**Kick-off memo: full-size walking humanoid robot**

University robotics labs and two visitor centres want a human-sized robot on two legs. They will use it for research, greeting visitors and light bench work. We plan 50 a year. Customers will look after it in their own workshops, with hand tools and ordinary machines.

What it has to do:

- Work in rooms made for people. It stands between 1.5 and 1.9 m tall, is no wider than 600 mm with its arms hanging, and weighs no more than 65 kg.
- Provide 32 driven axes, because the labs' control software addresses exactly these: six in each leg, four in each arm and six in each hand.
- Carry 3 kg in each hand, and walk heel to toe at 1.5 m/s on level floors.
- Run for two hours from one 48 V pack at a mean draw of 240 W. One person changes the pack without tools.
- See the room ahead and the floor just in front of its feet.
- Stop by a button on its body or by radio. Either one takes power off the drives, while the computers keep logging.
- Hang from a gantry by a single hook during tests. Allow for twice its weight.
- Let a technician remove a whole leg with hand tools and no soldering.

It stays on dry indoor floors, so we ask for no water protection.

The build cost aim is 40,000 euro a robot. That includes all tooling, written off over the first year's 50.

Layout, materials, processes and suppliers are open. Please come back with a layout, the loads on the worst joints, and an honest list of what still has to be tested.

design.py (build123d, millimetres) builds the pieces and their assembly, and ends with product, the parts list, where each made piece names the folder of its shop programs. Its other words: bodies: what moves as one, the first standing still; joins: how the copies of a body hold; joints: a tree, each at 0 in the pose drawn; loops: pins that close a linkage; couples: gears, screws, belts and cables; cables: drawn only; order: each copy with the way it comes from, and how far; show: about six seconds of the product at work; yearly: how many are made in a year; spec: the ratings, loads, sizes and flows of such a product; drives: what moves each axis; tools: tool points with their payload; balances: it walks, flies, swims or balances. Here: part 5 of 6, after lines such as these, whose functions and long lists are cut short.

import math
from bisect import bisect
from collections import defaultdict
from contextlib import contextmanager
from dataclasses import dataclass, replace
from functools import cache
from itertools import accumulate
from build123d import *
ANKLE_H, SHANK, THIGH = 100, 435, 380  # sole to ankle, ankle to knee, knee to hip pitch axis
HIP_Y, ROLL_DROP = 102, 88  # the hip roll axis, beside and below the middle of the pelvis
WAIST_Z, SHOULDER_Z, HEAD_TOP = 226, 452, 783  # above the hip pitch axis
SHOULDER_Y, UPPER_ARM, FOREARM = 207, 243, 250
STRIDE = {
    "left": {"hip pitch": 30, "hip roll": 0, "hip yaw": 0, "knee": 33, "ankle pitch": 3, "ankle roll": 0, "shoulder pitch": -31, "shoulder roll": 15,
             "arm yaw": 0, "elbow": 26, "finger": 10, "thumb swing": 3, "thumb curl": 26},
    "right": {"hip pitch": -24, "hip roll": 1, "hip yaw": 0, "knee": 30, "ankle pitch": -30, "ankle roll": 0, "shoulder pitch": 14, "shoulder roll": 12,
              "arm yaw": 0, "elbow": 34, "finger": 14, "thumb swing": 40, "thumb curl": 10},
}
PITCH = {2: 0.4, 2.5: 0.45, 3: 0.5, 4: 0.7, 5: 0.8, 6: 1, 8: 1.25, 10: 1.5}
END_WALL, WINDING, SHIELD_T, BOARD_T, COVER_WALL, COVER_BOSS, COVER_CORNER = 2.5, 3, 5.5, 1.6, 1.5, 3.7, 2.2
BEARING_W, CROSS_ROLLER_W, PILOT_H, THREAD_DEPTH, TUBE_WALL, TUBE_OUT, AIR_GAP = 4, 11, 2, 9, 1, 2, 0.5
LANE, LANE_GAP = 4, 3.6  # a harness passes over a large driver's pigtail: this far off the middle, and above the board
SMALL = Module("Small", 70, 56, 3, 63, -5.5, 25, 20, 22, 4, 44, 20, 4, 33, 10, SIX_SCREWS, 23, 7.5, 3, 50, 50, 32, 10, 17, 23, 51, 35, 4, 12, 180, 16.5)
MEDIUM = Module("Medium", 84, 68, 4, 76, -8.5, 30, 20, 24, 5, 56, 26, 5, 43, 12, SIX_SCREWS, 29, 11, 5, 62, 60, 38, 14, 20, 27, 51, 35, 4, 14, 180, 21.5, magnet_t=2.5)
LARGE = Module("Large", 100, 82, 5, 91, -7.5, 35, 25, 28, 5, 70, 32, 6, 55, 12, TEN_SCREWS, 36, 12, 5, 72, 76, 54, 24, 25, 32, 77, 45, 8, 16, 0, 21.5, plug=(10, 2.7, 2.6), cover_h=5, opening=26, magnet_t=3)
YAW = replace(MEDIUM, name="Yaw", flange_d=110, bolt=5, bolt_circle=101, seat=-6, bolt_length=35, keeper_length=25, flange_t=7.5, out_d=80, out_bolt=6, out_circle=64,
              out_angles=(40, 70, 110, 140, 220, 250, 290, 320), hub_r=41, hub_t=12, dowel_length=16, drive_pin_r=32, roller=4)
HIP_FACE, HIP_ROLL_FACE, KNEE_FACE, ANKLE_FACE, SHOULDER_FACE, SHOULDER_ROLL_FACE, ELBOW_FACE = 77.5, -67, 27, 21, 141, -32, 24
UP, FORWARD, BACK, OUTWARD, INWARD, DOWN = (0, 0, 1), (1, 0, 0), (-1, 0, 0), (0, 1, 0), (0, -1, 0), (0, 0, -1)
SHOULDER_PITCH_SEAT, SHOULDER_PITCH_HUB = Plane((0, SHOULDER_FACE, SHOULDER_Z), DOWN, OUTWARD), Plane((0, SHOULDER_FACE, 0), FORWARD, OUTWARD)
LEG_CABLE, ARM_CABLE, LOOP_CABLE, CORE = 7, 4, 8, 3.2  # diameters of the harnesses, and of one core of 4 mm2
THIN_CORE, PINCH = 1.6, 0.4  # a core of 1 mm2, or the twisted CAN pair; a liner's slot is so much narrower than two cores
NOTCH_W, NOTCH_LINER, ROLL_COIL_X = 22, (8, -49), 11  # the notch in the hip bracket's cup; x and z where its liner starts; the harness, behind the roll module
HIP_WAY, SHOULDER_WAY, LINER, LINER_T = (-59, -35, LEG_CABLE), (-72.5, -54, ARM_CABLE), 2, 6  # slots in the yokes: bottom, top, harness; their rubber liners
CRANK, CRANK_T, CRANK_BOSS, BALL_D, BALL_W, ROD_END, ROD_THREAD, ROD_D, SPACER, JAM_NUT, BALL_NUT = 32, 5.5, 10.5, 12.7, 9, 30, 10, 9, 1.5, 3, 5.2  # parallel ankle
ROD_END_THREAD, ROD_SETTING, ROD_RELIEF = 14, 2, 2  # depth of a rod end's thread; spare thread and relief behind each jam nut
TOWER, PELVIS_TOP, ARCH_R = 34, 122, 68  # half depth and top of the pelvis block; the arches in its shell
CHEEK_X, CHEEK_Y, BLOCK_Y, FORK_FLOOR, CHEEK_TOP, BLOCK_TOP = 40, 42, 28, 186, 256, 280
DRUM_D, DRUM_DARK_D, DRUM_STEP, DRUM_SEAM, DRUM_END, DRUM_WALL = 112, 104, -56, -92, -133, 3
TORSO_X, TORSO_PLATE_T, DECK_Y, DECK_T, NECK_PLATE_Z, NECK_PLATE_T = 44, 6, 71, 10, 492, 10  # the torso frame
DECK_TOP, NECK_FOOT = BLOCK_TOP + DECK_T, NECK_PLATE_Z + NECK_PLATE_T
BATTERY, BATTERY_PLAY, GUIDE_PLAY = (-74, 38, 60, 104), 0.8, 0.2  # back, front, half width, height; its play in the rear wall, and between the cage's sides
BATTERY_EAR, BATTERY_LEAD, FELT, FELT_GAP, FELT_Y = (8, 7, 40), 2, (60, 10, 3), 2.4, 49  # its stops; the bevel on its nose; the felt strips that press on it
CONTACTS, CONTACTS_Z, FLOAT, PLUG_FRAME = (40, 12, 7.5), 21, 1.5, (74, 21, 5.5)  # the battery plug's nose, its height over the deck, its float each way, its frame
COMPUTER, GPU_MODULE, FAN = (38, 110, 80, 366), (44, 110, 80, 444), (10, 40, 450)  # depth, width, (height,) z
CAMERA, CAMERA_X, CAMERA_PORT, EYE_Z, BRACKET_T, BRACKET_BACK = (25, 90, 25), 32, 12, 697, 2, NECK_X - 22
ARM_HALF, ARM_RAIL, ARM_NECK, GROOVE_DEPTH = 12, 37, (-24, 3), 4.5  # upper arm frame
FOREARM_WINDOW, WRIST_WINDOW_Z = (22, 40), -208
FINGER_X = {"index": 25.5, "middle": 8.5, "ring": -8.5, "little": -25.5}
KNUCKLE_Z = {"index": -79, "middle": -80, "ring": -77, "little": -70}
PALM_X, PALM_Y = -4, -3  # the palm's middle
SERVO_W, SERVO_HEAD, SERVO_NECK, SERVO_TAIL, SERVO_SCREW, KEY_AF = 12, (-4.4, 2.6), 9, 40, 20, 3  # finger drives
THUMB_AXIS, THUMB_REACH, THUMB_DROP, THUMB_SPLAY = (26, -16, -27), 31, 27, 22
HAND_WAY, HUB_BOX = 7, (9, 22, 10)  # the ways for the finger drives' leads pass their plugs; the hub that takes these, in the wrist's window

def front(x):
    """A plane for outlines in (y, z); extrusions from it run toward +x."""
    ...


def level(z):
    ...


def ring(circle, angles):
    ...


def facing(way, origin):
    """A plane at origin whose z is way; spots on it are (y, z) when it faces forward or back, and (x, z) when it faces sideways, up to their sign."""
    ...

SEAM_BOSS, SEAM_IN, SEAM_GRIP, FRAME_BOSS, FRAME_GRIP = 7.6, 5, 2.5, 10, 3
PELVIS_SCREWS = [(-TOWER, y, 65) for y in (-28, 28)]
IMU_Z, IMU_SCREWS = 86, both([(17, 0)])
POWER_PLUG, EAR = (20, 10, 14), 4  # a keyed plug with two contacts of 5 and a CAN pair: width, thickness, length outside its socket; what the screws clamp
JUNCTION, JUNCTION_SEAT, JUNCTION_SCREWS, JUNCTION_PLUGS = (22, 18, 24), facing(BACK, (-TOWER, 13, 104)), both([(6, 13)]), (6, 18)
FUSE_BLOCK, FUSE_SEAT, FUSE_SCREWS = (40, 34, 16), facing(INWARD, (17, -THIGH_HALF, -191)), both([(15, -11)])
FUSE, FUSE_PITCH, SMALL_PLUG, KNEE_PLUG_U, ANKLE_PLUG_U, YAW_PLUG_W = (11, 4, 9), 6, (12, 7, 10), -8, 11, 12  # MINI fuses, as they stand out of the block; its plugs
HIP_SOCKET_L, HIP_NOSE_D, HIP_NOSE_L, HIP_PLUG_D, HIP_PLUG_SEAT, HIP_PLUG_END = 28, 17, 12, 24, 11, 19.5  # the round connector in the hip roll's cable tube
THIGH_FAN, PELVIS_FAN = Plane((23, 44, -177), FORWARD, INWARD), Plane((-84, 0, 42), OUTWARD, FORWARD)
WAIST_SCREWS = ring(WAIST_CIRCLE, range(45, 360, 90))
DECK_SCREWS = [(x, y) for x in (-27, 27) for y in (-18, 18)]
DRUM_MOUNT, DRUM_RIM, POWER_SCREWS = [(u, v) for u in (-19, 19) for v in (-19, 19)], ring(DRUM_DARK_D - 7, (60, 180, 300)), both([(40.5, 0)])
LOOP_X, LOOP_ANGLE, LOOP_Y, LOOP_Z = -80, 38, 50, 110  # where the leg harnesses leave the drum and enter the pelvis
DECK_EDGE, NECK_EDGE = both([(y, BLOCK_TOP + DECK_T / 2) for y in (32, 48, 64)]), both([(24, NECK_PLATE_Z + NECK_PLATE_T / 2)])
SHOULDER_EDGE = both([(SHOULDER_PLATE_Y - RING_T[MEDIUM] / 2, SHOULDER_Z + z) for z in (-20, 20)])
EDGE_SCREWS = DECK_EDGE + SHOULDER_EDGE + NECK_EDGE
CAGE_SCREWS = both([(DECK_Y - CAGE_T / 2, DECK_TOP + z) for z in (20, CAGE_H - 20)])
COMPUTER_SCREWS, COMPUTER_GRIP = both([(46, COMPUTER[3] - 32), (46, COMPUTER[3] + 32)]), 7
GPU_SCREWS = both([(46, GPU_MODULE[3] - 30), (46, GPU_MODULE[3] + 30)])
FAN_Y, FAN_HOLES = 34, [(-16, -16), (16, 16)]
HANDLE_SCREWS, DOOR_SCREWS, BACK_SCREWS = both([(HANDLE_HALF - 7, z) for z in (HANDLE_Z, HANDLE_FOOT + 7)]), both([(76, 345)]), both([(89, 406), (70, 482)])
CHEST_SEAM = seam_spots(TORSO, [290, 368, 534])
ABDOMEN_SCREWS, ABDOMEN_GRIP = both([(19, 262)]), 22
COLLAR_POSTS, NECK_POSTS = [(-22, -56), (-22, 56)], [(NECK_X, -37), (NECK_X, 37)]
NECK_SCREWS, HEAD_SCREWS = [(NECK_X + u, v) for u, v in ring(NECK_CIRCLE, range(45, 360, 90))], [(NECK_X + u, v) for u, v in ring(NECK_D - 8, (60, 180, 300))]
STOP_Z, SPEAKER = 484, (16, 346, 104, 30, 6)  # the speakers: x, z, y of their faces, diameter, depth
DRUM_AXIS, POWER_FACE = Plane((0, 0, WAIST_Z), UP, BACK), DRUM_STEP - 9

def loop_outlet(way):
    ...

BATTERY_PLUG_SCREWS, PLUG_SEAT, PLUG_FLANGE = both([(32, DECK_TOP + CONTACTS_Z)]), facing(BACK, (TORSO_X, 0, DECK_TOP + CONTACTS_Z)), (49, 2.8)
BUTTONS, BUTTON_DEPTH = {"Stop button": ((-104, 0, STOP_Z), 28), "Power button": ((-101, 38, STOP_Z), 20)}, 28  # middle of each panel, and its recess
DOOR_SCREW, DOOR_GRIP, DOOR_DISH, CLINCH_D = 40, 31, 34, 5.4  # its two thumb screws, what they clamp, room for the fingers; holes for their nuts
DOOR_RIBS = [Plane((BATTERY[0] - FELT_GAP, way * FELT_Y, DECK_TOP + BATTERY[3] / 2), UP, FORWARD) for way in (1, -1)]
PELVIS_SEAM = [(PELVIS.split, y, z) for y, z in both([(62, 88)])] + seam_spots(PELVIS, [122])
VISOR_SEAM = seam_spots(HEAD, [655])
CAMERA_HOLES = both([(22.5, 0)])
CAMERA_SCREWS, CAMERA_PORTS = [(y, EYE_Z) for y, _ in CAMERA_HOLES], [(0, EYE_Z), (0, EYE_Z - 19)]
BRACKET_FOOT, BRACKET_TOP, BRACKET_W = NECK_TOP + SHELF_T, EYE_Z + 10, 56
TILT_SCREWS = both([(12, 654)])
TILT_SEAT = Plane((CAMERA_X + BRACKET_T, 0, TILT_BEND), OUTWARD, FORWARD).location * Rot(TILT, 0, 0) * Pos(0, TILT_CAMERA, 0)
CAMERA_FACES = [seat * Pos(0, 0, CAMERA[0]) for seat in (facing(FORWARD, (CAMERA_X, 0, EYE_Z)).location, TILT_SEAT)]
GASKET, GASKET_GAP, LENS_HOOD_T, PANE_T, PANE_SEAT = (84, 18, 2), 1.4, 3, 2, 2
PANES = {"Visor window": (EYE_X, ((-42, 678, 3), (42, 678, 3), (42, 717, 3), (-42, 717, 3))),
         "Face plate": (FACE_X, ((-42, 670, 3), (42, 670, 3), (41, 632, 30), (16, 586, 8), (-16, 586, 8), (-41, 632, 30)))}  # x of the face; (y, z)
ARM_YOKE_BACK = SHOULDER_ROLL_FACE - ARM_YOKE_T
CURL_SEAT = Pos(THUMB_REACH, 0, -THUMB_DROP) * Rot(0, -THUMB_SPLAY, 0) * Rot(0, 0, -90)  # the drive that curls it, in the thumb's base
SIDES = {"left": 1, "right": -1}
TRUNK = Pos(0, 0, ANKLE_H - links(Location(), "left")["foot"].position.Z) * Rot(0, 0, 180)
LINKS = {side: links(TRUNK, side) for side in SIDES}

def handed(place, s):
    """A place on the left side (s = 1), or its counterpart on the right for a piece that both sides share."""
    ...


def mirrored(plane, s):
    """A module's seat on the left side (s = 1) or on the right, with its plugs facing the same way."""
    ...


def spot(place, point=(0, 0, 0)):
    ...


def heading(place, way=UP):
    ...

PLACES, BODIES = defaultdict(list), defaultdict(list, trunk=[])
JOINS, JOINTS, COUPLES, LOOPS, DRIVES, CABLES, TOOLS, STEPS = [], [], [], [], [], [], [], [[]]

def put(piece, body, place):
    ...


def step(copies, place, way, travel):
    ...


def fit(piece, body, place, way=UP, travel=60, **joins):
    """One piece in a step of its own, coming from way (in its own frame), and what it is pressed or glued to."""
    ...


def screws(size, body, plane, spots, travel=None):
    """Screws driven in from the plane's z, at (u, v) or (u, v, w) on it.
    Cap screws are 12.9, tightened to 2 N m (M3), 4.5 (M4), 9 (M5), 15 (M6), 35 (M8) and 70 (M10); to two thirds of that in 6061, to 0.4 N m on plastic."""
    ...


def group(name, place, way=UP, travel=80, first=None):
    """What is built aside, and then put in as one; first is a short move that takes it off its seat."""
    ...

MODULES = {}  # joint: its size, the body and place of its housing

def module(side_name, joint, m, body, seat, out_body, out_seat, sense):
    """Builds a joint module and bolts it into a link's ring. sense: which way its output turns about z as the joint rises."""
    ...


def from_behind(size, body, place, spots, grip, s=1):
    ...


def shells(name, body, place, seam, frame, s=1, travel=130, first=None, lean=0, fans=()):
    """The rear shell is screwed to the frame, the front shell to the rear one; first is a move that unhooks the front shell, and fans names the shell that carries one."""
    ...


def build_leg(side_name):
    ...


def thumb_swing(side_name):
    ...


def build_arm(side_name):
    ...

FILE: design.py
def build_trunk():
    at = lambda plane: TRUNK * plane.location
    wall = TORSO_X + TORSO_PLATE_T
    fit("Pelvis block", "trunk", TRUNK)
    imu = facing(FORWARD, (TOWER, 0, IMU_Z))
    fit("Inertial unit", "trunk", at(imu), UP, 20)
    screws("button M3x10", "trunk", at(imu.offset(3)), IMU_SCREWS)
    for s in SIDES.values():
        fit("Leg junction", "trunk", junction := TRUNK * handed(JUNCTION_SEAT, s), UP, 20)
        screws("button M3x10", "trunk", junction * Pos(0, 0, EAR), JUNCTION_SCREWS)
    fit("Waist post", "trunk", TRUNK, UP, 20)
    fit("Waist fork", "trunk", TRUNK, UP, 20)
    screws("M8x70", "trunk", at(level(FORK_FLOOR - 8.5)), WAIST_SCREWS, 160)
    with group("waist", TRUNK, UP, 100):
        fit("Waist block", "trunk", TRUNK)
        fit("Abdomen plate", "trunk", TRUNK, FORWARD, 20)
        screws("tapping 2.9x32", "trunk", at(facing(BACK, (CHEEK_X - ABDOMEN_GRIP, 0, 0))), ABDOMEN_SCREWS, 100)
        drum = fit("Drum housing", "trunk", TRUNK, BACK, 20)
        for way in (1, -1):
            fit("Drum grommet", "trunk", at(loop_outlet(way)), UP, 15, snap=drum)
        screws("M5x16", "trunk", at(DRUM_AXIS.offset(CHEEK_X + 7)), DRUM_MOUNT, 70)
        fit("Power unit", "trunk", TRUNK, BACK, 50)
        screws("button M4x8", "trunk", at(DRUM_AXIS.offset(9 - DRUM_STEP)), POWER_SCREWS, 70)
        fit("Drum cap", "trunk", TRUNK, BACK, 50)
        screws("button M3x10", "trunk", at(DRUM_AXIS.offset(FRAME_GRIP - DRUM_SEAM)), DRUM_RIM)
    for way in (1, -1):
        screws("M10x20", "trunk", at(facing((0, way, 0), (0, way * (CHEEK_Y - 8), WAIST_Z))), [(0, 0)])
    fit("Battery deck", "trunk", TRUNK, UP, 20)
    screws("M6x12", "trunk", at(level(BLOCK_TOP + 3.5)), DECK_SCREWS)
    with group("rear wall", TRUNK, BACK, 30):
        rear_wall = fit("Rear torso wall", "trunk", TRUNK)
        for y, z in DOOR_SCREWS:
            fit("Clinch nut", "trunk", at(facing(FORWARD, (-TORSO_X, y, z))), UP, 15, press=rear_wall)
        fit("Wall grommet", "trunk", at(facing(FORWARD, (-TORSO_X, 0, STOP_Z))), UP, 15, snap=rear_wall)
        fit("Carry handle", "trunk", TRUNK, BACK, 20)
        screws("M6x16", "trunk", at(facing(FORWARD, (-TORSO_X, 0, 0))), HANDLE_SCREWS)
        for y in (-FAN_Y, FAN_Y):
            fan = front(-TORSO_X).location * Pos(y, FAN[2])
            fit("Fan", "trunk", TRUNK * fan, UP, 20)
            screws("M3x16", "trunk", TRUNK * fan * Pos(0, 0, FAN[0]), FAN_HOLES)
    rear, nose = at(facing(BACK, (-wall, 0, 0))), at(facing(FORWARD, (wall, 0, 0)))
    screws("M4x14", "trunk", rear, DECK_EDGE)
    for side_name, flip in zip(SIDES, (0, 180)):
        with group(f"{side_name} cage side", place := TRUNK * Rot(0, 0, flip), UP, 20):
            cage = fit("Cage side", "trunk", place)
            fit("Battery pad", "trunk", place * Plane((0, FELT_Y, DECK_TOP + BATTERY[3] + FELT_GAP), FORWARD, DOWN).location, UP, 10, glue=cage)
    screws("M4x14", "trunk", rear, CAGE_SCREWS)
    for flip in (0, 180):
        fit("Shoulder plate", "trunk", TRUNK * Rot(0, 0, flip), OUTWARD, 20)
    screws("M4x14", "trunk", rear, SHOULDER_EDGE)
    with group("neck", TRUNK, FORWARD, 110):
        fit("Neck plate", "trunk", TRUNK)
        fit("Neck post", "trunk", TRUNK, UP, 20)
        screws("M4x14", "trunk", at(level(NECK_FOOT + 5)), NECK_SCREWS)
    screws("M4x14", "trunk", rear, NECK_EDGE)
    with group("front wall", TRUNK, FORWARD, 70):
        fit("Front torso wall", "trunk", TRUNK)
        step([put(piece, "trunk", TRUNK) for piece in ("Battery plug frame", "Battery plug")], TRUNK, BACK, 20)
        fit("GPU module", "trunk", TRUNK, BACK, 20)
        screws("button M3x10", "trunk", nose, BATTERY_PLUG_SCREWS)
        screws("M3x12", "trunk", nose, GPU_SCREWS)
        fit("Computer", "trunk", TRUNK, FORWARD, 20)
        screws("M3x12", "trunk", nose * Pos(0, 0, COMPUTER_GRIP), COMPUTER_SCREWS)
    screws("M4x14", "trunk", nose, EDGE_SCREWS + CAGE_SCREWS)
    fit("Neck cover", "trunk", TRUNK, UP, 150)
    fit("Collar", "trunk", TRUNK, UP, 180)
    screws("tapping 2.9x19", "trunk", at(Plane((0, 0, NECK_PLATE_Z), FORWARD, DOWN)), COLLAR_POSTS + NECK_POSTS)
    for side_name, s in SIDES.items():
        hub_place = LINKS[side_name]["shoulder"] * Rot(90 - 90 * s, 0, 0) * SHOULDER_PITCH_HUB.location
        module(side_name, "shoulder pitch", MEDIUM, "trunk", TRUNK * mirrored(SHOULDER_PITCH_SEAT, s), f"{side_name} shoulder", hub_place, -s)
    with group("back", TRUNK, BACK, 130):
        fit("Back shell", "trunk", TRUNK)
        for name, (middle, _) in BUTTONS.items():
            fit(name, "trunk", at(facing(BACK, middle)), UP, 40)
            fit("Button nut", "trunk", at(facing(BACK, middle).offset(-3)), DOWN, 40)
    from_behind("button M3x8", "trunk", TRUNK, [(-wall, *at_wall) for at_wall in BACK_SCREWS], FRAME_GRIP)
    with group("chest", TRUNK, FORWARD, 170):
        chest = fit("Chest shell", "trunk", TRUNK)
        for side_name, s in SIDES.items():
            fit("Speaker", "trunk", at(facing((0, s, 0), (SPEAKER[0], s * SPEAKER[2], SPEAKER[1]))), DOWN, 20, glue=chest)
            fit(f"{side_name.title()} chest inset", "trunk", TRUNK, (0, s, 0), 40, glue=chest)
    from_behind("tapping 2.2x9.5", "trunk", TRUNK, CHEST_SEAM, SEAM_GRIP)
    fit("Head shell", "trunk", TRUNK, UP, 120)
    with group("camera", TRUNK, FORWARD, 130):
        fit("Camera bracket", "trunk", TRUNK)
        with group("lower camera", TRUNK, FORWARD, 40):
            fit("Tilt bracket", "trunk", TRUNK)
            fit("Depth camera", "trunk", TRUNK * TILT_SEAT * facing(FORWARD, (CAMERA_X, 0, EYE_Z)).location.inverse(), FORWARD, 20)
            screws("button M3x6", "trunk", TRUNK * TILT_SEAT * Pos(0, 0, -BRACKET_T) * Rot(180, 0, 0), CAMERA_HOLES)
        fit("Depth camera", "trunk", TRUNK, FORWARD, 20)
        screws("button M3x6", "trunk", at(facing(BACK, (CAMERA_X - BRACKET_T, 0, 0))), CAMERA_SCREWS + TILT_SCREWS)
    screws("M3x12", "trunk", at(level(BRACKET_FOOT + BRACKET_T)), HEAD_SCREWS)
    with group("visor", TRUNK, FORWARD, 170):
        visor = fit("Visor", "trunk", TRUNK)
        for pane in PANES:
            fit(pane, "trunk", TRUNK, FORWARD, 70, glue=visor)
        for side_name, s in SIDES.items():
            fit(f"{side_name.title()} visor cheek", "trunk", TRUNK, (0, s, 0), 40, glue=visor)
        for face in CAMERA_FACES:
            fit("Camera gasket", "trunk", TRUNK * face * Pos(0, 0, GASKET_GAP), DOWN, 20, glue=visor)
    from_behind("tapping 2.2x9.5", "trunk", TRUNK, VISOR_SEAM, SEAM_GRIP)


# ================================================================ cables
BEND = 3.15  # bend radius in diameters


@dataclass(frozen=True)
class Lay:
    """The loose cores of a harness that passes a joint: its smallest bend radius, and each core's place in its section and diameter."""
    bend: float
    cores: tuple


LEG_LAY = Lay(14, ((-CORE / 2, -0.5, CORE), (CORE / 2, -0.5, CORE), (0, 1.3, THIN_CORE)))  # plus, minus, CAN pair
ARM_LAY = Lay(8, tuple((*at, THIN_CORE) for at in ring(1.9, (210, 330, 90))))  # the same three
KNEE_LAY = Lay(8, tuple((*at, THIN_CORE) for at in ring(2.8, range(90, 450, 72))))  # the CAN pair, and a pair for each ankle drive

def coil(lay, mouth, way, axis, r, quarters, tail, grow=0, rise=0):
    """The corners of a service loop, which winds up and unwinds with its joint. From the corner at the tube's mouth it curls toward way,
    goes round axis in quarter turns, and runs off straight for tail. r is its first radius; grow and rise are for one turn."""
    reach, plane = 2.5 * lay.bend, Plane(mouth, way, axis)
    centre, corners = Pos(reach - r, 0), [(Pos(), lay.bend), (Pos(reach, -reach), lay.bend)]
    for k in range(quarters):
        near, far = (r + grow * n / 4 for n in (k, k + 1))
        corners.append((centre * Rot(0, 0, 90 * k) * Pos(near, far, rise * (k + 0.5) / 4), (near + far) / 2))
    corners.append((centre * Rot(0, 0, 90 * quarters) * Pos(far, tail, rise * quarters / 4), lay.bend))
    return [(*plane.from_local_coords(place.position), radius) for place, radius in corners]


# Each joint has a coil round its axis, in line with the straight run through its tube. The cores lie free from the hold before these to the hold
# behind them, so that the joint's whole range is spread over that length. Coils are laid, and drawn, as they lie in the middle of the range
COILS = {
    "hip pitch": coil(LEG_LAY, (0, 95, 5), DOWN, OUTWARD, r=19, quarters=3, tail=7, rise=9),  # under the cowl; from the junction's plug to the notch liner
    "hip roll": coil(LEG_LAY, (ROLL_COIL_X, HIP_Y + 4, -ROLL_DROP - 2), (0, *ring(2, [150])[0]), FORWARD, r=24, quarters=3, tail=10, grow=5),  # in the cup; from the notch liner to the socket
    "hip yaw": coil(LEG_LAY, (-2, -2, -134.5), (*ring(2, [55])[0], 0), UP, r=20, quarters=6, tail=24, rise=-6),  # in the thigh frame's window; from the yoke's liner to the fuse block
    "knee": coil(KNEE_LAY, (0, 0, -LARGE.length - 2.7), (*ring(2, [35])[0], 0), UP, r=20, quarters=3, tail=18, grow=8),  # on the module's cover; from the fuse block's plug to the lower ankle driver's
    "shoulder pitch": coil(ARM_LAY, (-2, 157, 0), FORWARD, INWARD, r=14, quarters=7, tail=19, rise=-5),  # in the bracket's window; from plug to plug
    "shoulder roll": coil(ARM_LAY, (ARM_YOKE_BACK - 2.3, 0, 2), DOWN, FORWARD, r=14, quarters=3, tail=14, grow=3),  # behind the yoke; from the driver's plug to the yoke's liner
    "arm yaw": coil(ARM_LAY, (-2, 0, -70), FORWARD, UP, r=14, quarters=9, tail=20, rise=5),  # over the yoke's base; from the yoke's liner to the driver's plug
    "elbow": coil(ARM_LAY, (0, 34.5, 2), DOWN, OUTWARD, r=14, quarters=3, tail=14, grow=6),  # on the forearm's hub; from the driver's plug to the hand controller
}


def course(bend, runs):
    """Link, point and direction along rounded corners, given link by link as (body, place, corner, ...); a corner's fourth number is its own radius."""
    corners = [(body, Vector(spot(place, at[:3])), (*at, bend)[3]) for body, place, *points in runs for at in points]
    ways = [(b - a).normalized() for (_, a, _), (_, b, _) in zip(corners, corners[1:])]
    through = [(*corners[0][:2], ways[0])]
    for (body, corner, radius), into, onward in zip(corners[1:], ways, ways[1:]):
        angle, inward = math.radians(into.get_angle(onward)), (onward - into * into.dot(onward)).normalized()
        start, count = corner - into * (radius * math.tan(angle / 2)), math.ceil(angle / 0.8)
        for a in (angle * k / count for k in range(count + 1)):
            through.append((body, start + (into * math.sin(a) + inward * (1 - math.cos(a))) * radius, into * math.cos(a) + inward * math.sin(a)))
    return through + [(*corners[-1][:2], ways[-1])]


def draw_cable(d, through, finish="black rubber"):
    CABLES.append({"d": d, "finish": finish, "through": [[body, [round(v, 2) for v in at], [round(v, 4) for v in way]] for body, at, way in through]})


def cable(d, *runs, finish="black rubber"):
    draw_cable(d, course(BEND * d, runs), finish)


def harness(lay, *runs):
    """Loose cores side by side along one course; the first two lie across its first bend."""
    through = course(lay.bend, runs)
    through = through[:1] + [point for last, point in zip(through, through[1:]) if (point[1] - last[1]).length > 1.5]
    sides = [through[0][2].cross(through[2][2]).normalized()]
    for (*_, into), (*_, onward) in zip(through, through[1:]):
        sides.append(sides[-1] - (into + onward) * (sides[-1].dot(onward) / (1 + into.dot(onward))))
    for u, v, d in lay.cores:
        draw_cable(d, [(body, at + aside * u + way.cross(aside) * v, way) for (body, at, way), aside in zip(through, sides)])


def leads(d, apart, *runs):
    """A red and a black lead side by side; apart is the way from one to the other."""
    for way, colour in ((1, "red rubber"), (-1, "black rubber")):
        cable(d, *((body, Pos(Vector(apart) * (way * d / 2)) * place, *corners) for body, place, *corners in runs), finish=colour)


def run(body, place, s, *corners):
    """Corners given for the left side."""
    return body, place, *((x, s * y, z, *radius) for x, y, z, *radius in corners)


def into_tube(joint, d):
    """From a driver's inner plug round into the module's cable tube."""
    m, body, seat = MODULES[joint]
    far_side = Vector(*m.inner_plug[:2]).normalized() * (d / 2 + TUBE_WALL + 0.2 - m.tube_d / 2)
    return body, seat, m.inner_plug, (far_side.X, far_side.Y, m.cable_z)


def onto_axis(joint):
    """From a driver's inner plug to the middle of the module's cable tube."""
    m, body, seat = MODULES[joint]
    return body, seat, m.inner_plug, (0, 0, m.cable_z)


def backward(part):
    body, place, *corners = part
    return body, place, *reversed(corners)


def plug(joint, *leads):
    """A driver's outer plug, and corners on the way from it, as steps in the module's frame."""
    m, body, seat = MODULES[joint]
    return body, seat, *(tuple(Vector(m.outer_plug) + Vector(lead)) for lead in leads or [(0, 0, 0)])


def past_driver(joint, d, *radii):
    """Corners at these radii, in the lane over a large driver's pigtail."""
    m, body, seat = MODULES[joint]
    return body, seat, *((r, LANE, m.board_top - LANE_GAP - d / 2) for r in radii)


def onto_pads(joint, start, pads=LARGE.pads, ahead=0):
    """From a radius start, along a large driver's board to its solder pads; ahead moves one lead of a pair forward."""
    _, body, seat = MODULES[joint]
    return body, Pos(Vector(heading(TRUNK, FORWARD)) * ahead) * seat, (start + ahead, *pads[1:]), pads


def wire_leg(side_name):
    s, at, d = SIDES[side_name], LINKS[side_name], LEG_CABLE
    pitch, roll, yaw, knee, upper, lower = (f"{side_name} {joint}" for joint in ("hip pitch", "hip roll", "hip yaw", "knee", "upper ankle crank", "lower ankle crank"))
    hip, yoke, thigh, shank = ((f"{side_name} {link}", at[link], s) for link in ("hip", "hip yoke", "thigh", "shank"))
    in_drum, off_drum = ((LOOP_X, y, WAIST_Z + z) for r in (39, 69) for y, z in ring(2 * r, [LOOP_ANGLE - 90]))
    behind, floor, forward = HIP_ROLL_FACE - LARGE.hub_t - d / 2 - 0.6, HIP_WAY[0] + d / 2 + 1, heading(at["thigh"], FORWARD)
    junction, fuses = ("trunk", TRUNK * handed(JUNCTION_SEAT, s)), (thigh[0], at["thigh"] * handed(FUSE_SEAT, s))
    (x, y, z), (near, far), plug_end = JUNCTION_SEAT.origin, JUNCTION_PLUGS, -JUNCTION[1] / 2 - POWER_PLUG[2]
    inlet, top, middle = x - JUNCTION[2] / 2, FUSE_BLOCK[1] / 2, FUSE_BLOCK[2] / 2
    cable(LOOP_CABLE, run("trunk", TRUNK, s, in_drum, off_drum, (-116, LOOP_Y, 160), (-116, LOOP_Y, LOOP_Z + 9), (inlet, LOOP_Y, z - 2), (inlet, y + JUNCTION[0] / 2, z)))
    for ahead, colour in ((CORE / 2, "red rubber"), (-CORE / 2, "black rubber")):
        cable(CORE, (*junction, (0, plug_end, near - ahead), (0, plug_end - 14 + ahead, near - ahead)), onto_pads(pitch, 64, ahead=ahead), finish=colour)
    splice = (ROLL_COIL_X, HIP_Y, -32)
    harness(LEG_LAY, run(*yoke, (HIP_ROLL_FACE + HIP_SOCKET_L, 0, 0)), run(*hip, *COILS["hip roll"], splice, *reversed(COILS["hip pitch"])), past_driver(pitch, d, 0, 59),
            (*junction, (0, plug_end - 22, far), (0, plug_end, far)))
    leads(CORE, heading(at["hip"], OUTWARD), run(*hip, splice), onto_pads(roll, 47))
    harness(LEG_LAY, run(*yoke, (behind, 0, -HIP_PLUG_D / 2), (behind, 0, floor + 5), (-52, 0, floor), (0, 0, floor)), run(*thigh, *COILS["hip yaw"]), (*fuses, (0, top, 4)))
    cable(ARM_CABLE, plug(yaw, (-2, 0, 0)), run(*thigh, (31, -14, -139), (24, -33, -150)), (*fuses, (0, top + SMALL_PLUG[2], YAW_PLUG_W)))
    leads(CORE, forward, (*fuses, (KNEE_PLUG_U, -top - POWER_PLUG[2], middle), (KNEE_PLUG_U, -top - POWER_PLUG[2] - 6, middle)), onto_pads(knee, 50))
    harness(KNEE_LAY, (*fuses, (ANKLE_PLUG_U, -top - SMALL_PLUG[2], middle), (ANKLE_PLUG_U, -top - SMALL_PLUG[2] - 9, middle)), past_driver(knee, ARM_CABLE, 50),
            (*MODULES[knee][1:], *reversed(COILS["knee"])), run(*shank, (0, 36, 0), (0, 36, -90)), plug(lower))
    front_plug = plug(upper, (0, (1 - s) * SMALL.plug[1], 0))  # the lead runs taut to this one of the two, and so stays ahead of the lower crank's rod end
    cable(ARM_CABLE, run(*shank, (1, 36, -110)), into_tube(lower, ARM_CABLE), run(*shank, (5, -34, -176)), front_plug)
    leads(1.2, forward, run(*thigh, (30, 34, -160), (30, 24, -160), (31, -47, -162), (20, -47, -225)), onto_pads(knee, 48, LARGE.fan_pads))


def wire_arm(side_name):
    s, at, d = SIDES[side_name], LINKS[side_name], ARM_CABLE
    pitch, roll, yaw, elbow = (f"{side_name} {joint}" for joint in ("shoulder pitch", "shoulder roll", "arm yaw", "elbow"))
    yoke, upper, fore = ((f"{side_name} {link}", at[link], s) for link in ("shoulder yoke", "upper arm", "forearm"))
    hand, channel, behind = (fore[0], at["hand"], s), DECK_TOP - 3.5, COILS["shoulder roll"][0][0]
    groove = -ELBOW_FACE - ARM_HALF + 2.2 - SMALL.cable_z
    cable(d, run("trunk", TRUNK, s, (POWER_FACE, 6.5, WAIST_Z + 2), (-3, 5.5, WAIST_Z + 2), (-3, 4, channel), (-3, 80, channel)), plug(pitch))
    harness(ARM_LAY, onto_axis(pitch), (f"{side_name} shoulder", at["shoulder"] * Rot(90 - 90 * s, 0, 0), *COILS["shoulder pitch"]), plug(roll))
    harness(ARM_LAY, onto_axis(roll), run(*yoke, *COILS["shoulder roll"], (behind, 0, -33), (behind, 0, -62), (-27, 0, -62), *reversed(COILS["arm yaw"])), backward(onto_axis(yaw)))
    cable(d, plug(yaw, (-6, 0, 0)), run(*upper, (15, -4, -153), (-19, -18, -160)), plug(elbow, (40, SMALL.plug[1], groove), (11.3, SMALL.plug[1], groove), (7.3, 2, 0), (-5, 0, 0)))
    harness(ARM_LAY, onto_axis(elbow), run(*fore, *COILS["elbow"], (0, 34, -44), (0, 34, -60), (0, 16, -82), (0, 16, -99)))
    hub_z = WRIST_WINDOW_Z + FOREARM_WINDOW[1] / 2 - HUB_BOX[2]
    cable(3, run(*fore, (0, 16, -141), (0, 16, hub_z + 6.5), (0, HUB_BOX[1] / 2, hub_z + 3.5)))
    cable(4, run(*fore, (0, 0, hub_z), (0, 0, -FOREARM - 25)))
    for k, finger in enumerate(FINGER_X):
        x, y = PALM_X + FINGER_X[finger], 0.5 + 1.5 * (k in (0, 3))
        leads(0.9, heading(at["hand"], OUTWARD), run(*hand, (0, y, -25.5), (x, y / 2, -25.5), (x, 0, KNUCKLE_Z[finger] + SERVO_TAIL)))
    x, y, z = THUMB_AXIS
    leads(0.9, heading(at["hand"]), run(*hand, (0, -1.5, -25.5), (-19, -1.5, z), (-19, y, z), (x - SERVO_TAIL, y, z)))
    lead = [tuple((CURL_SEAT * Pos(0, 0, SERVO_TAIL + rise)).position) for rise in (4.5, 0)]
    leads(0.9, heading(at["hand"], OUTWARD), run(*hand, (0, -1.5, -25.5), (12.5, -1.5, -25.5), (x, y + 1, z + 15)), run(f"{side_name} thumb base", thumb_swing(side_name), s, *lead))


def wire_trunk():
    trunk, wall, plug_z = ("trunk", TRUNK), TORSO_X + TORSO_PLATE_T, BATTERY_PLUG_SCREWS[0][1]
    stop, power = ((x + BUTTON_DEPTH, y, z) for (x, y, z), _ in BUTTONS.values())
    foot, top = (COMPUTER[3] + way * COMPUTER[2] / 2 for way in (-1, 1))
    for s, colour in ((1, "red rubber"), (-1, "black rubber")):
        cable(5, run(*trunk, s, (TORSO_X, 6, plug_z), (68, 6, plug_z), (68, 3, WAIST_Z - 6), (POWER_FACE, 3, WAIST_Z - 6)), finish=colour)
        leads(1.4, UP, run(*trunk, s, (64, COMPUTER[1] / 2, 350), (64, 86, 350), (SPEAKER[0], 86, SPEAKER[1]), (SPEAKER[0], SPEAKER[2] - SPEAKER[4], SPEAKER[1])))
        leads(1.2, UP, run(*trunk, 1, (TORSO_X - GPU_MODULE[0], s * FAN_Y + 16, FAN[2] - 18), (FAN[0] - TORSO_X, s * FAN_Y + 16, FAN[2] - 18)))
    cable(5, run(*trunk, 1, (62, 0, foot), (62, 0, WAIST_Z - 0.5), (POWER_FACE, 0, WAIST_Z - 0.5)))
    cable(5, run(*trunk, 1, (wall + 16, 0, top), (wall + 16, 0, GPU_MODULE[3]), (TORSO_X, 0, GPU_MODULE[3])))
    cable(3.5, run(*trunk, 1, (2, 0, GPU_MODULE[3] + 24), (-10.5, 0, GPU_MODULE[3] + 24), (-10.5, 0, EYE_Z), (CAMERA_X, 0, EYE_Z)))
    port = [tuple((TILT_SEAT * Pos(0, 0, z)).position) for z in (-12, 0)]
    cable(3.5, run(*trunk, 1, (2, 4.5, GPU_MODULE[3] + 32), (-9.5, 4.5, GPU_MODULE[3] + 32), (-9.5, 4.5, port[0][2]), *port))
    for over, colour in ((0.7, "red rubber"), (-0.7, "black rubber")):
        from_fan = run("trunk", TRUNK * Pos(0, 0, over), 1, (FAN[0] + PELVIS_FAN.origin.X, 17, 30), (-54, 14, 30), (-22, 8, 46))
        cable(1.2, from_fan, onto_pads("left hip pitch", 46, LARGE.fan_pads, over), finish=colour)
    cable(3, run(*trunk, 1, (POWER_FACE, 0, WAIST_Z + 6), (-9, 0, WAIST_Z + 6), (3, 0, 258), (3, 0, DECK_TOP - 3.5), (3, -77, DECK_TOP - 3.5), (-20, -76, 402), (-20, -64, 430),
                 (-20, -64, STOP_Z - 2), (-20, 0, STOP_Z), stop))
    cable(3, run(*trunk, 1, (stop[0], 5, STOP_Z), (-62.5, 5, STOP_Z), (-62.5, *power[1:]), power))
    cable(3, run(*trunk, 1, (POWER_FACE, 8.2, WAIST_Z - 4), (-4, 8.2, WAIST_Z - 4), (0, 0, 160), (0, 0, 92), (8, -52, 92), (TOWER + 7, -52, IMU_Z + 7), (TOWER + 7, -13, IMU_Z + 7)))
    for m, body, seat in MODULES.values():
        cable(m.lead_d, (body, seat, (*m.lead_hole, m.stack_end - WINDING), (*m.lead_hole, m.board_top)))


build_trunk()
for side_name in SIDES:
    build_leg(side_name)
    build_arm(side_name)
    wire_leg(side_name)
    wire_arm(side_name)
wire_trunk()
shells("Pelvis {} shell", "trunk", TRUNK, PELVIS_SEAM, PELVIS_SCREWS, fans={"rear": PELVIS_FAN.location})
fit("Battery", "trunk", TRUNK, BACK, 180)
with group("door", TRUNK, BACK, 80):
    battery_door = fit("Battery door", "trunk", TRUNK)
    for door_rib in DOOR_RIBS:
        fit("Battery pad", "trunk", TRUNK * door_rib.location, UP, 10, glue=battery_door)
from_behind(f"thumb M4x{DOOR_SCREW}", "trunk", TRUNK, [(-TORSO_X - TORSO_PLATE_T, *at_wall) for at_wall in DOOR_SCREWS], DOOR_GRIP)

def leg(reach, lift, toe=0, roll=0, yaw=0):
    """Joint angles that put an ankle so far ahead of its hip and above its place on the floor, with the toe so far up."""
    drop = TRUNK.position.Z - ANKLE_H - lift
    knee = math.acos((reach ** 2 + drop ** 2 - THIGH ** 2 - SHANK ** 2) / (2 * THIGH * SHANK))
    hip = math.atan2(reach, drop) + math.atan2(SHANK * math.sin(knee), THIGH + SHANK * math.cos(knee))
    return {"hip pitch": math.degrees(hip), "hip roll": roll, "hip yaw": yaw, "knee": math.degrees(knee), "ankle pitch": math.degrees(knee - hip) + toe, "ankle roll": -roll}


def arm(pitch, elbow, roll=13, yaw=0, fingers=12, thumb=20):
    return {"shoulder pitch": pitch, "shoulder roll": roll, "arm yaw": yaw, "elbow": elbow, "thumb swing": thumb, "thumb curl": 10 + fingers / 3, **{f"{name} finger": fingers for name in FINGER_X}}


def pose(seconds, left, right, steady=False):
    move = {f"{side_name} {joint}": round(angle - STRIDE[side_name].get(joint, STRIDE[side_name]["finger"]), 1) for side_name, angles in (("left", left), ("right", right)) for joint, angle in angles.items()}
    return {"move": move, "seconds": seconds, "steady": steady}


GAIT = [leg(90, 4) | arm(-18, 26), leg(-20, 4) | arm(-6, 28), leg(-130, 4) | arm(6, 32), leg(-220, 12, -3) | arm(14, 34), leg(-400, 130, -60) | arm(18, 36),
        leg(-250, 170, -52) | arm(8, 34), leg(-40, 130, -32) | arm(-6, 30), leg(150, 70, -6) | arm(-20, 28), leg(240, 22, 6) | arm(-29, 26), leg(200, 4) | arm(-29, 26)]
STANCE = leg(0, 6, roll=3, yaw=10)
SHOW = [*(pose(0.26, GAIT[k], GAIT[(k + 5) % 10], steady=True) for k in range(10)),
        pose(0.5, leg(90, 5) | arm(10, 40), leg(-60, 120, -30) | arm(20, 50)),
        pose(0.7, STANCE | arm(42, 35, 16, 0, 0, 10), STANCE | arm(42, 35, 16, 0, 0, 10)),
        pose(0.6, *[STANCE | arm(42, 35, 6, -14, 60, 70)] * 2),
        pose(0.9, *[STANCE | arm(68, 70, 10, -18, 60, 70)] * 2),
        pose(0.9, STANCE | arm(0, 25), STANCE | arm(60, 105, 55, 45, 0, 0)),
        pose(0.4, STANCE | arm(0, 25), STANCE | arm(60, 70, 55, 45, 0, 0))]

# ================================================================ pieces
AL7075, AL6061, ANODISED = "aluminium 7075-T6", "aluminium 6061-T6", "#26282a anodised aluminium"
STEEL, BLACKENED = "alloy steel 42CrMo4", "blackened steel"
GREY, DARK, BLUE, SMOKED = "#74787b paint", "#242628 paint", "#2f80d8 paint", "#060608 plastic"
PLANETARY = "compound planetary reducer 81:1 with six stepped planets, crossed roller bearing, lip seals and hollow shaft, 350 N m peak"
OUTPUT_MAGNET = "N42SH magnet ring for an absolute encoder"
ROD_END_NAME, FINGER_SERVO = "rod end bearing PHS 6 (M6, female)", "micro worm-gear servo actuator 12 V 3 W with encoder, 0.8 N m"
HIP_BEARING_NAME, BATTERY_CONNECTOR = "ball bearing 6204-2RS 20x47x14", f"floating blind-mate battery connector 60 V 120 A, float {FLOAT} each way"
GRAMS = {size: dict(zip(("stator", "rotor", "bearing ring", "outer ring", "inner ring", "circular spline", "flexspline", "wave generator"), grams))
         for size, grams in ((SMALL, (90, 35, 2.5, 100, 110, 145, 16, 52)), (MEDIUM, (160, 65, 3.5, 115, 185, 230, 27, 98)), (YAW, (160, 65, 3.5, 200, 420, 570, 27, 98)),
                             (LARGE, (435, 264, 4.5, 160, 305)))}


def made(folder, material, finish):
    return {"folder": folder, "material": material, "finish": finish}


def bought(name, grams, finish="steel", material="steel", threads=None):
    return {"bought": name, "grams": grams, "finish": finish, "material": material, **({"threads": threads} if threads else {})}


def tapped(thread, plane, spots, depth):
    return [{"male": False, "d": thread, "pitch": PITCH[thread], "from": spot(plane.location, at), "to": spot(plane.location, (*at, -depth))} for at in spots]


def motor(m):
    return f"frameless brushless motor {m.stator_d} x {m.stack}, 48 V, with winding thermistor"


def bearing(m):
    return f"ball bearing {({17: 6703, 20: 6704, 25: 6705})[m.shaft_d]}-{'2RZ' if m is LARGE else '2RS'} {m.shaft_d}x{m.bearing_d}x{BEARING_W}"


def strain_wave(m, ratio):
    """Flat gear sets of size 20 and 25, which their maker builds into the module's own crossed roller bearing."""
    return f"strain wave reducer size {20 if m is SMALL else 25}, {ratio}:1, flat hollow unit with lip seals and crossed roller bearing, roller circle {m.out_d + m.roller}"


def placed(name, piece):
    return [place * piece for place in PLACES[name]]


PIECES = {
    "Small housing": made("small_housing", AL7075, ANODISED),
    "Small end shield": made("small_end_shield", AL6061, ANODISED),
    "Small rotor shaft": made("small_rotor_shaft", STEEL, "steel"),
    "Small cable tube": made("small_cable_tube", AL6061, "aluminium"),
    "Small module cover": made("small_module_cover", AL6061, ANODISED),
    "Small stator": bought(motor(SMALL), GRAMS[SMALL]["stator"], "copper"),
    "Small rotor": bought(motor(SMALL), GRAMS[SMALL]["rotor"]),
    "Small bearing inner ring": bought(bearing(SMALL), GRAMS[SMALL]["bearing ring"]),
    "Small bearing outer ring": bought(bearing(SMALL), GRAMS[SMALL]["bearing ring"]),
    "Small wave spring": bought(f"wave spring for bearing {SMALL.bearing_d}, free height 1.5", 0.3, material="spring steel"),
    "Small O-ring": {"bought": f"ORING {SMALL.register + 3}x1"},
    "Small motor encoder ring": bought(f"nonius magnet ring on a hubbed carrier for an absolute encoder, 32 pole pairs, bore {SMALL.shaft_d}", 6, "blackened steel"),
    "Small output encoder ring": bought(f"two-pole {OUTPUT_MAGNET}, bore {SMALL.tube_d}", 1, "blackened steel"),
    "Medium housing": made("medium_housing", AL7075, ANODISED),
    "Medium end shield": made("medium_end_shield", AL6061, ANODISED),
    "Medium rotor shaft": made("medium_rotor_shaft", STEEL, "steel"),
    "Medium cable tube": made("medium_cable_tube", AL6061, "aluminium"),
    "Medium module cover": made("medium_module_cover", AL6061, ANODISED),
    "Medium stator": bought(motor(MEDIUM), GRAMS[MEDIUM]["stator"], "copper"),
    "Medium rotor": bought(motor(MEDIUM), GRAMS[MEDIUM]["rotor"]),
    "Medium bearing inner ring": bought(bearing(MEDIUM), GRAMS[MEDIUM]["bearing ring"]),
    "Medium bearing outer ring": bought(bearing(MEDIUM), GRAMS[MEDIUM]["bearing ring"]),
    "Medium wave spring": bought(f"wave spring for bearing {MEDIUM.bearing_d}, free height 1.5", 0.3, material="spring steel"),
    "Medium O-ring": {"bought": f"ORING {MEDIUM.register + 3}x1"},
    "Medium motor encoder ring": bought(f"nonius magnet ring on a hubbed carrier for an absolute encoder, 32 pole pairs, bore {MEDIUM.shaft_d}", 6, "blackened steel"),
    "Medium output encoder ring": bought(f"two-pole {OUTPUT_MAGNET}, bore {MEDIUM.tube_d}", 1.6, "blackened steel"),
    "Large housing": made("large_housing", AL7075, ANODISED),
    "Large end shield": made("large_end_shield", AL6061, ANODISED),
    "Large rotor shaft": made("large_rotor_shaft", STEEL, "steel"),
    "Large cable tube": made("large_cable_tube", AL6061, "aluminium"),
    "Large module cover": made("large_module_cover", AL6061, ANODISED),
    "Large stator": bought(motor(LARGE), GRAMS[LARGE]["stator"], "copper"),
    "Large rotor": bought(motor(LARGE), GRAMS[LARGE]["rotor"]),
    "Large bearing inner ring": bought(bearing(LARGE), GRAMS[LARGE]["bearing ring"]),
    "Large bearing outer ring": bought(bearing(LARGE), GRAMS[LARGE]["bearing ring"]),
    "Large wave spring": bought(f"wave spring for bearing {LARGE.bearing_d}, free height 1.5", 0.3, material="spring steel"),
    "Large O-ring": {"bought": f"ORING {LARGE.register + 3}x1"},
    "Large motor encoder ring": bought(f"nonius magnet ring on a hubbed carrier for an absolute encoder, 32 pole pairs, bore {LARGE.shaft_d}", 10, "blackened steel"),
    "Large output encoder ring": bought(f"radially magnetised four-pole {OUTPUT_MAGNET}, bore {LARGE.tube_d}", 2.5, "blackened steel"),
    "Yaw housing": made("yaw_housing", AL7075, ANODISED),
    "Small crossed roller outer ring": bought(strain_wave(SMALL, 120), GRAMS[SMALL]["outer ring"], "blackened steel"),
    "Small output flange": bought(strain_wave(SMALL, 120), GRAMS[SMALL]["inner ring"], threads=tapped(SMALL.out_bolt, Plane.XY, SMALL.out_screws, THREAD_DEPTH)),
    "Small circular spline": bought(strain_wave(SMALL, 120), GRAMS[SMALL]["circular spline"], "blackened steel"),
    "Small flexspline": bought(strain_wave(SMALL, 120), GRAMS[SMALL]["flexspline"]),
    "Small wave generator": bought(strain_wave(SMALL, 120), GRAMS[SMALL]["wave generator"]),
    "Ankle crossed roller outer ring": bought(strain_wave(SMALL, 80), GRAMS[SMALL]["outer ring"], "blackened steel"),
    "Ankle output flange": bought(strain_wave(SMALL, 80), GRAMS[SMALL]["inner ring"], threads=tapped(SMALL.out_bolt, Plane.XY, SMALL.out_screws, THREAD_DEPTH)),
    "Ankle circular spline": bought(strain_wave(SMALL, 80), GRAMS[SMALL]["circular spline"], "blackened steel"),
    "Ankle flexspline": bought(strain_wave(SMALL, 80), GRAMS[SMALL]["flexspline"]),
    "Ankle wave generator": bought(strain_wave(SMALL, 80), GRAMS[SMALL]["wave generator"]),
    "Medium crossed roller outer ring": bought(strain_wave(MEDIUM, 80), GRAMS[MEDIUM]["outer ring"], "blackened steel"),
    "Medium output flange": bought(strain_wave(MEDIUM, 80), GRAMS[MEDIUM]["inner ring"], threads=tapped(MEDIUM.out_bolt, Plane.XY, MEDIUM.out_screws, THREAD_DEPTH)),
    "Medium circular spline": bought(strain_wave(MEDIUM, 80), GRAMS[MEDIUM]["circular spline"], "blackened steel"),
    "Medium flexspline": bought(strain_wave(MEDIUM, 80), GRAMS[MEDIUM]["flexspline"]),
    "Medium wave generator": bought(strain_wave(MEDIUM, 80), GRAMS[MEDIUM]["wave generator"]),
    "Yaw crossed roller outer ring": bought(strain_wave(YAW, 80), GRAMS[YAW]["outer ring"], "blackened steel"),
    "Yaw output flange": bought(strain_wave(YAW, 80), GRAMS[YAW]["inner ring"], threads=tapped(YAW.out_bolt, Plane.XY, YAW.out_screws, THREAD_DEPTH)),
    "Yaw circular spline": bought(strain_wave(YAW, 80), GRAMS[YAW]["circular spline"], "blackened steel"),
    "Yaw flexspline": bought(strain_wave(YAW, 80), GRAMS[YAW]["flexspline"]),
    "Yaw wave generator": bought(strain_wave(YAW, 80), GRAMS[YAW]["wave generator"]),
    "Planetary crossed roller outer ring": bought(PLANETARY, GRAMS[LARGE]["outer ring"], "blackened steel"),
    "Planetary output flange": bought(PLANETARY, GRAMS[LARGE]["inner ring"], threads=tapped(LARGE.out_bolt, Plane.XY, LARGE.out_screws, THREAD_DEPTH)),
    "Planetary ring gear": bought(PLANETARY, 430, "blackened steel"),
    "Planetary planet carrier": bought(PLANETARY, 280),
    "Planetary sun gear": bought(PLANETARY, 13),
    "Small driver board": made("small_driver_board", "FR4", "green plastic"),
    "Large driver board": made("large_driver_board", "FR4", "green plastic"),
    "Pelvis block": made("pelvis_block", AL7075, ANODISED),
    "Left hip bracket": made("left_hip_bracket", AL7075, ANODISED),
    "Right hip bracket": made("right_hip_bracket", AL7075, ANODISED),
    "Hip yoke": made("hip_yoke", AL7075, ANODISED),
    "Hip trunnion": made("hip_trunnion", STEEL, BLACKENED),
    "Hip bearing inner ring": bought(HIP_BEARING_NAME, 40),
    "Hip bearing outer ring": bought(HIP_BEARING_NAME, 66),
    "Left thigh frame": made("left_thigh_frame", AL7075, ANODISED),
    "Right thigh frame": made("right_thigh_frame", AL7075, ANODISED),
    "Left shank frame": made("left_shank_frame", AL7075, ANODISED),
    "Right shank frame": made("right_shank_frame", AL7075, ANODISED),
    "Ankle crank": made("ankle_crank", STEEL, BLACKENED),
    "Crank stud": made("crank_stud", STEEL, BLACKENED),
    "Foot shaft": made("foot_shaft", STEEL, BLACKENED),
    "Lug sleeve": made("lug_sleeve", STEEL, BLACKENED),
    "Upper ankle rod": made("upper_ankle_rod", STEEL, BLACKENED),
    "Lower ankle rod": made("lower_ankle_rod", STEEL, BLACKENED),
    "Rod end": bought(ROD_END_NAME, 17, threads=tapped(6, Plane((0, 0, -ROD_END), z_dir=DOWN), [(0, 0)], ROD_END_THREAD)),
    "Rod end ball": bought(ROD_END_NAME, 5),
    "Jam nut": {"bought": "ISO4035 M6"},
    "Ball nut, thread lock": {"bought": "ISO4032 M6"},
    "Ball spacer": made("ball_spacer", STEEL, BLACKENED),
    "Ankle cross": made("ankle_cross", STEEL, BLACKENED),
    "Ankle bush": bought("flanged plain bush 10x12x9, steel-backed, PTFE-lined, self-lubricating", 4, "bronze", "phosphor bronze"),
    "Ankle pitch pin": bought("hardened and ground dowel pin with extraction thread ISO 8735 10 m6 x 20", 10, material="bearing steel 100Cr6"),
    "Ankle roll pin": bought("hardened and ground dowel pin with extraction thread ISO 8735 10 m6 x 45", 25, material="bearing steel 100Cr6"),
    "Finger pin": {"bought": "ISO2338 3x14"},
    "Link pin": {"bought": "ISO2338 2x8"},
    "Dowel 3x12": {"bought": "ISO2338 3x12"},
    "Dowel 4x10": {"bought": "ISO2338 4x10"},
    "Dowel 4x14": {"bought": "ISO2338 4x14"},
    "Dowel 5x10": {"bought": "ISO2338 5x10"},
    "Dowel 5x16": {"bought": "ISO2338 5x16"},
    "Dowel 6x10": {"bought": "ISO2338 6x10"},
    "Foot yoke": made("foot_yoke", AL7075, ANODISED),
    "Foot plate": made("foot_plate", AL7075, ANODISED),
    "Hip cable liner": made("hip_cable_liner", "rubber EPDM", "black rubber"),
    "Shoulder cable liner": made("shoulder_cable_liner", "rubber EPDM", "black rubber"),

    "Heel pad": made("heel_pad", "rubber NR", "black rubber"),
    "Sole": made("sole", "rubber NR", "black rubber"),
    "Shoe": made("shoe", "PA12", GREY) | {"inside": DARK},
    "Instep": made("instep", "PA12", DARK),
    "Left shoe inset": made("left_shoe_inset", "PA12", DARK),
    "Right shoe inset": made("right_shoe_inset", "PA12", DARK),
    "Left hip cowl": made("left_hip_cowl", "PA12", DARK),
    "Right hip cowl": made("right_hip_cowl", "PA12", DARK),
    "Hip drum": made("hip_drum", "PA12", DARK),
    "Left front hip cap": made("left_front_hip_cap", "PA12", GREY),
    "Right front hip cap": made("right_front_hip_cap", "PA12", GREY),
    "Left front thigh shell": made("left_front_thigh_shell", "PA12", GREY),
    "Right front thigh shell": made("right_front_thigh_shell", "PA12", GREY),
    "Left front shank shell": made("left_front_shank_shell", "PA12", GREY),
    "Right front shank shell": made("right_front_shank_shell", "PA12", GREY),
    "Left front shoulder cap": made("left_front_shoulder_cap", "PA12", GREY),
    "Right front shoulder cap": made("right_front_shoulder_cap", "PA12", GREY),
    "Upper arm front shell": made("upper_arm_front_shell", "PA12", GREY),
    "Left front elbow shell": made("left_front_elbow_shell", "PA12", GREY),
    "Right front elbow shell": made("right_front_elbow_shell", "PA12", GREY),
    "Pelvis front shell": made("pelvis_front_shell", "PA12", GREY),
    "Left rear hip cap": made("left_rear_hip_cap", "PA12", GREY),
    "Right rear hip cap": made("right_rear_hip_cap", "PA12", GREY),
    "Left rear thigh shell": made("left_rear_thigh_shell", "PA12", GREY),
    "Right rear thigh shell": made("right_rear_thigh_shell", "PA12", GREY),
    "Left rear shank shell": made("left_rear_shank_shell", "PA12", GREY),
    "Right rear shank shell": made("right_rear_shank_shell", "PA12", GREY),
    "Left rear shoulder cap": made("left_rear_shoulder_cap", "PA12", GREY),
    "Right rear shoulder cap": made("right_rear_shoulder_cap", "PA12", GREY),
    "Upper arm rear shell": made("upper_arm_rear_shell", "PA12", GREY),
    "Left rear elbow shell": made("left_rear_elbow_shell", "PA12", GREY),
    "Right rear elbow shell": made("right_rear_elbow_shell", "PA12", GREY),
    "Pelvis rear shell": made("pelvis_rear_shell", "PA12", GREY),
    "Left thigh inset": made("left_thigh_inset", "PA12", DARK),
    "Right thigh inset": made("right_thigh_inset", "PA12", DARK),
    "Left knee cup": made("left_knee_cup", "PA12", DARK),
    "Right knee cup": made("right_knee_cup", "PA12", DARK),
    "Inner knee disc": made("inner_knee_disc", "PA12", DARK),
    "Outer knee disc": made("outer_knee_disc", "PA12", DARK),
    "Kneecap": made("kneecap", "PA12", DARK),
    "Waist post": made("waist_post", AL7075, ANODISED),
    "Waist fork": made("waist_fork", AL7075, ANODISED),
    "Waist block": made("waist_block", AL6061, ANODISED),
    "Drum housing": made("drum_housing", AL6061, ANODISED),
    "Drum cap": made("drum_cap", "PA12", GREY),
    "Abdomen plate": made("abdomen_plate", "PA12", BLUE),
    "Collar": made("collar", "PA12", BLUE),
    "Battery deck": made("battery_deck", AL6061, ANODISED),
    "Cage side": made("cage_side", AL6061, ANODISED),
    "Shoulder plate": made("shoulder_plate", AL7075, ANODISED),
    "Neck plate": made("neck_plate", AL6061, ANODISED),
    "Carry handle": made("carry_handle", AL6061, ANODISED),
    "Front torso wall": made("front_torso_wall", AL6061, ANODISED),
    "Rear torso wall": made("rear_torso_wall", AL6061, ANODISED),
    "Chest shell": made("chest_shell", "PA12", GREY),
    "Back shell": made("back_shell", "PA12", GREY),
    "Battery door": made("battery_door", "PA12", GREY),
    "Left chest inset": made("left_chest_inset", "PA12", DARK),
    "Right chest inset": made("right_chest_inset", "PA12", DARK),
    "Neck post": made("neck_post", AL6061, ANODISED),
    "Neck cover": made("neck_cover", "PA12", DARK),
    "Head shell": made("head_shell", "PA12", GREY),
    "Visor": made("visor", "PA12", DARK),
    "Face plate": made("face_plate", "acrylic", SMOKED),
    "Visor window": made("visor_window", "acrylic", SMOKED),
    "Left visor cheek": made("left_visor_cheek", "resin", SMOKED),
    "Right visor cheek": made("right_visor_cheek", "resin", SMOKED),
    "Camera gasket": made("camera_gasket", "foam", "black rubber"),
    "Camera bracket": made("camera_bracket", "aluminium 5052-H32", ANODISED),
    "Tilt bracket": made("tilt_bracket", "aluminium 5052-H32", ANODISED),
    "Power unit": bought("power unit 48 V 150 A: main fuse, limb fuses 2 x 50 A and 2 x 15 A, precharge, contactor, brake chopper, 12 V 150 W converter, start and stop inputs and radio stop receiver", 620, "aluminium", "aluminium"),
    "Battery": bought("lithium-ion battery 48 V 10 Ah (13S2P, 54.6 V full) with protection, fuse and thermistor", 3300, "black plastic", "PC-ABS V0"),
    "Battery plug": bought(BATTERY_CONNECTOR, 28, "black plastic", "PBT-GF30 V0"),
    "Battery plug frame": bought(BATTERY_CONNECTOR, 8, "black plastic", "PBT-GF30 V0", tapped(3, facing(FORWARD, (TORSO_X, 0, 0)), BATTERY_PLUG_SCREWS, PLUG_FRAME[2])),
    "Battery pad": made("battery_pad", "felt", "black felt"),
    "Computer": bought("four-core x86 computer 12 V 25 W with heat sink, four CAN-FD ports and audio amplifier", 520, "aluminium", "aluminium"),
    "GPU module": bought("GPU module on its carrier 12 V 40 W with heat sink", 560, "aluminium", "aluminium", tapped(3, facing(FORWARD, (TORSO_X, 0, 0)), GPU_SCREWS, 8)),
    "Fan": bought("fan 40 x 10, 12 V 1 W", 16, "black plastic", "PBT-GF30"),
    "Drive fan": bought("fan 40 x 10, 5 V 0.7 W", 16, "black plastic", "PBT-GF30"),
    "Inertial unit": bought("inertial measurement unit 5 V 0.3 W", 22, "aluminium", "aluminium"),
    "Leg junction": bought("junction block with two keyed, latching plugs, each 2 x 5 mm contacts and a CAN pair, 60 V 60 A, 120 A for 10 s", 34, "black plastic", "PBT-GF30 V0"),
    "Fuse block": bought("fuse block 58 V 120 A with input studs, a keyed plug 60 A (120 A for 10 s), three MINI fuses 15 A on keyed plugs, and CAN through", 42, "black plastic", "PBT-GF30 V0"),
    "Hip socket": bought("round panel socket 20 mm, keyed, 2 x 5 mm contacts and a CAN pair, 60 V 60 A, 120 A for 10 s", 14, "black plastic", "PBT-GF30 V0", tapped(3, level(-HIP_NOSE_L - 0.5), [(0, 0)], 9)),
    "Hip plug": bought("round right-angle plug, keyed, screw-locked, 2 x 5 mm contacts and a CAN pair, 60 V 60 A, 120 A for 10 s", 16, "black plastic", "PBT-GF30 V0"),
    "Drum grommet": bought("split snap-in cable grommet, bore 8, hole 16, wall 7", 2, "black rubber", "rubber EPDM"),
    "Wall grommet": bought("snap-in cable grommet, bore 6, hole 9, wall 6", 0.5, "black rubber", "rubber EPDM"),
    "Speaker": bought("loudspeaker 30 mm, 8 ohm 2 W", 10, "blackened steel"),
    "Stop button": bought("emergency stop button 16 mm, 2 NC", 20, "red plastic", "PA6", [{"male": True, "d": 16, "pitch": 1, "from": [0, 0, 0], "to": [0, 0, -12]}]),
    "Power button": bought("flush push button 16 mm, 1 NO, 48 V", 14, "blackened steel", "stainless steel 303", [{"male": True, "d": 16, "pitch": 1, "from": [0, 0, 0], "to": [0, 0, -12]}]),
    "Clinch nut": {"bought": "CLINCH M4"},
    "Button nut": bought("panel nut M16x1", 2, "black plastic", "PA6", [{"male": False, "d": 16, "pitch": 1, "from": [0, 0, 0], "to": [0, 0, -4]}]),
    "Depth camera": bought("stereo depth camera 90 x 25 x 25, 5 V 2 W", 75, "blackened steel", "aluminium", tapped(3, facing(BACK, (CAMERA_X, 0, 0)), CAMERA_SCREWS, 5.5)),
    "Shoulder bracket": made("shoulder_bracket", AL7075, ANODISED),
    "Shoulder hood": made("shoulder_hood", "PA12", DARK),
    "Shoulder hood back": made("shoulder_hood_back", "PA12", DARK),
    "Shoulder yoke": made("shoulder_yoke", AL7075, ANODISED),
    "Left upper arm frame": made("left_upper_arm_frame", AL7075, ANODISED),
    "Right upper arm frame": made("right_upper_arm_frame", AL7075, ANODISED),
    "Forearm frame": made("forearm_frame", AL7075, ANODISED),
    "Forearm shell": made("forearm_shell", "PA12", GREY),
    "Wrist cover": made("wrist_cover", "PA12", GREY),
    "Hand controller": bought("CAN servo bus adapter with 48 V to 12 V 40 W converter", 45, "aluminium", "aluminium"),
    "Servo hub": bought("servo bus hub with six latching sockets, 12 V 3 A", 3, "black plastic", "PA6"),
    "Left palm": made("left_palm", "PA12", GREY),
    "Right palm": made("right_palm", "PA12", GREY),
    "Left thumb base": made("left_thumb_base", "PA12", GREY),
    "Right thumb base": made("right_thumb_base", "PA12", GREY),
    "Thumb tip": made("thumb_tip", "PA12", GREY),
    "Phalanx": made("phalanx", "PA12", GREY),
    "Fingertip": made("fingertip", "PA12", GREY),
    "Finger pad": made("finger_pad", "rubber NR", "black rubber"),
    "Palm pad": made("palm_pad", "rubber NR", "black rubber"),
    "Finger link": made("finger_link", "stainless steel 304", "stainless steel"),
    "Drive plate": made("drive_plate", "stainless steel 304", "stainless steel"),
    "Knuckle key": made("knuckle_key", "stainless steel 303", "stainless steel"),
    "Hip notch liner": made("hip_notch_liner", "rubber EPDM", "black rubber"),
    "Finger drive": bought(FINGER_SERVO, 22, "steel", threads=tapped(2, facing(INWARD, (0, -SERVO_W / 2, SERVO_SCREW)), [(0, 0)], 4.5)),
    "Finger drive output": bought(FINGER_SERVO, 1),
    "Screw M10x20, thread lock": {"bought": "ISO4762 M10x20", "finish": "blackened steel"},
    "Screw M2.5x10, thread lock": {"bought": "ISO4762 M2.5x10", "finish": "blackened steel"},
    "Screw M2x6, thread lock": {"bought": "ISO4762 M2x6", "finish": "blackened steel"},
    "Screw M3x12, thread lock": {"bought": "ISO4762 M3x12", "finish": "blackened steel"},
    "Screw M3x16, thread lock": {"bought": "ISO4762 M3x16", "finish": "blackened steel"},
    "Screw M3x20, thread lock": {"bought": "ISO4762 M3x20", "finish": "blackened steel"},
    "Screw M3x25, thread lock": {"bought": "ISO4762 M3x25", "finish": "blackened steel"},
    "Screw M3x30, thread lock": {"bought": "ISO4762 M3x30", "finish": "blackened steel"},
    "Screw M4x10, thread lock": {"bought": "ISO4762 M4x10", "finish": "blackened steel"},
    "Screw M4x12, thread lock": {"bought": "ISO4762 M4x12", "finish": "blackened steel"},
    "Screw M4x14, thread lock": {"bought": "ISO4762 M4x14", "finish": "blackened steel"},
    "Screw M4x20, thread lock": {"bought": "ISO4762 M4x20", "finish": "blackened steel"},
    "Screw M4x30, thread lock": {"bought": "ISO4762 M4x30", "finish": "blackened steel"},
    "Screw M5x12, thread lock": {"bought": "ISO4762 M5x12", "finish": "blackened steel"},
    "Screw M5x16, thread lock": {"bought": "ISO4762 M5x16", "finish": "blackened steel"},
    "Screw M5x25, thread lock": {"bought": "ISO4762 M5x25", "finish": "blackened steel"},
    "Screw M5x35, thread lock": {"bought": "ISO4762 M5x35", "finish": "blackened steel"},
    "Screw M6x12, thread lock": {"bought": "ISO4762 M6x12", "finish": "blackened steel"},
    "Screw M6x16, thread lock": {"bought": "ISO4762 M6x16", "finish": "blackened steel"},
    "Screw M8x70, thread lock": {"bought": "ISO4762 M8x70", "finish": "blackened steel"},
    "Screw button M3x10, thread lock": {"bought": "ISO7380 M3x10", "finish": "blackened steel"},
    "Screw button M3x6, thread lock": {"bought": "ISO7380 M3x6", "finish": "blackened steel"},
    "Screw button M3x8, thread lock": {"bought": "ISO7380 M3x8", "finish": "blackened steel"},
    "Screw button M4x8, thread lock": {"bought": "ISO7380 M4x8", "finish": "blackened steel"},
    "Screw tapping 2.2x9.5": {"bought": "TAPPING 2.2x9.5", "finish": "blackened steel"},
    "Screw tapping 2.9x13": {"bought": "TAPPING 2.9x13", "finish": "blackened steel"},
    "Screw tapping 2.9x16": {"bought": "TAPPING 2.9x16", "finish": "blackened steel"},
    "Screw tapping 2.9x19": {"bought": "TAPPING 2.9x19", "finish": "blackened steel"},
    "Screw tapping 2.9x32": {"bought": "TAPPING 2.9x32", "finish": "blackened steel"},
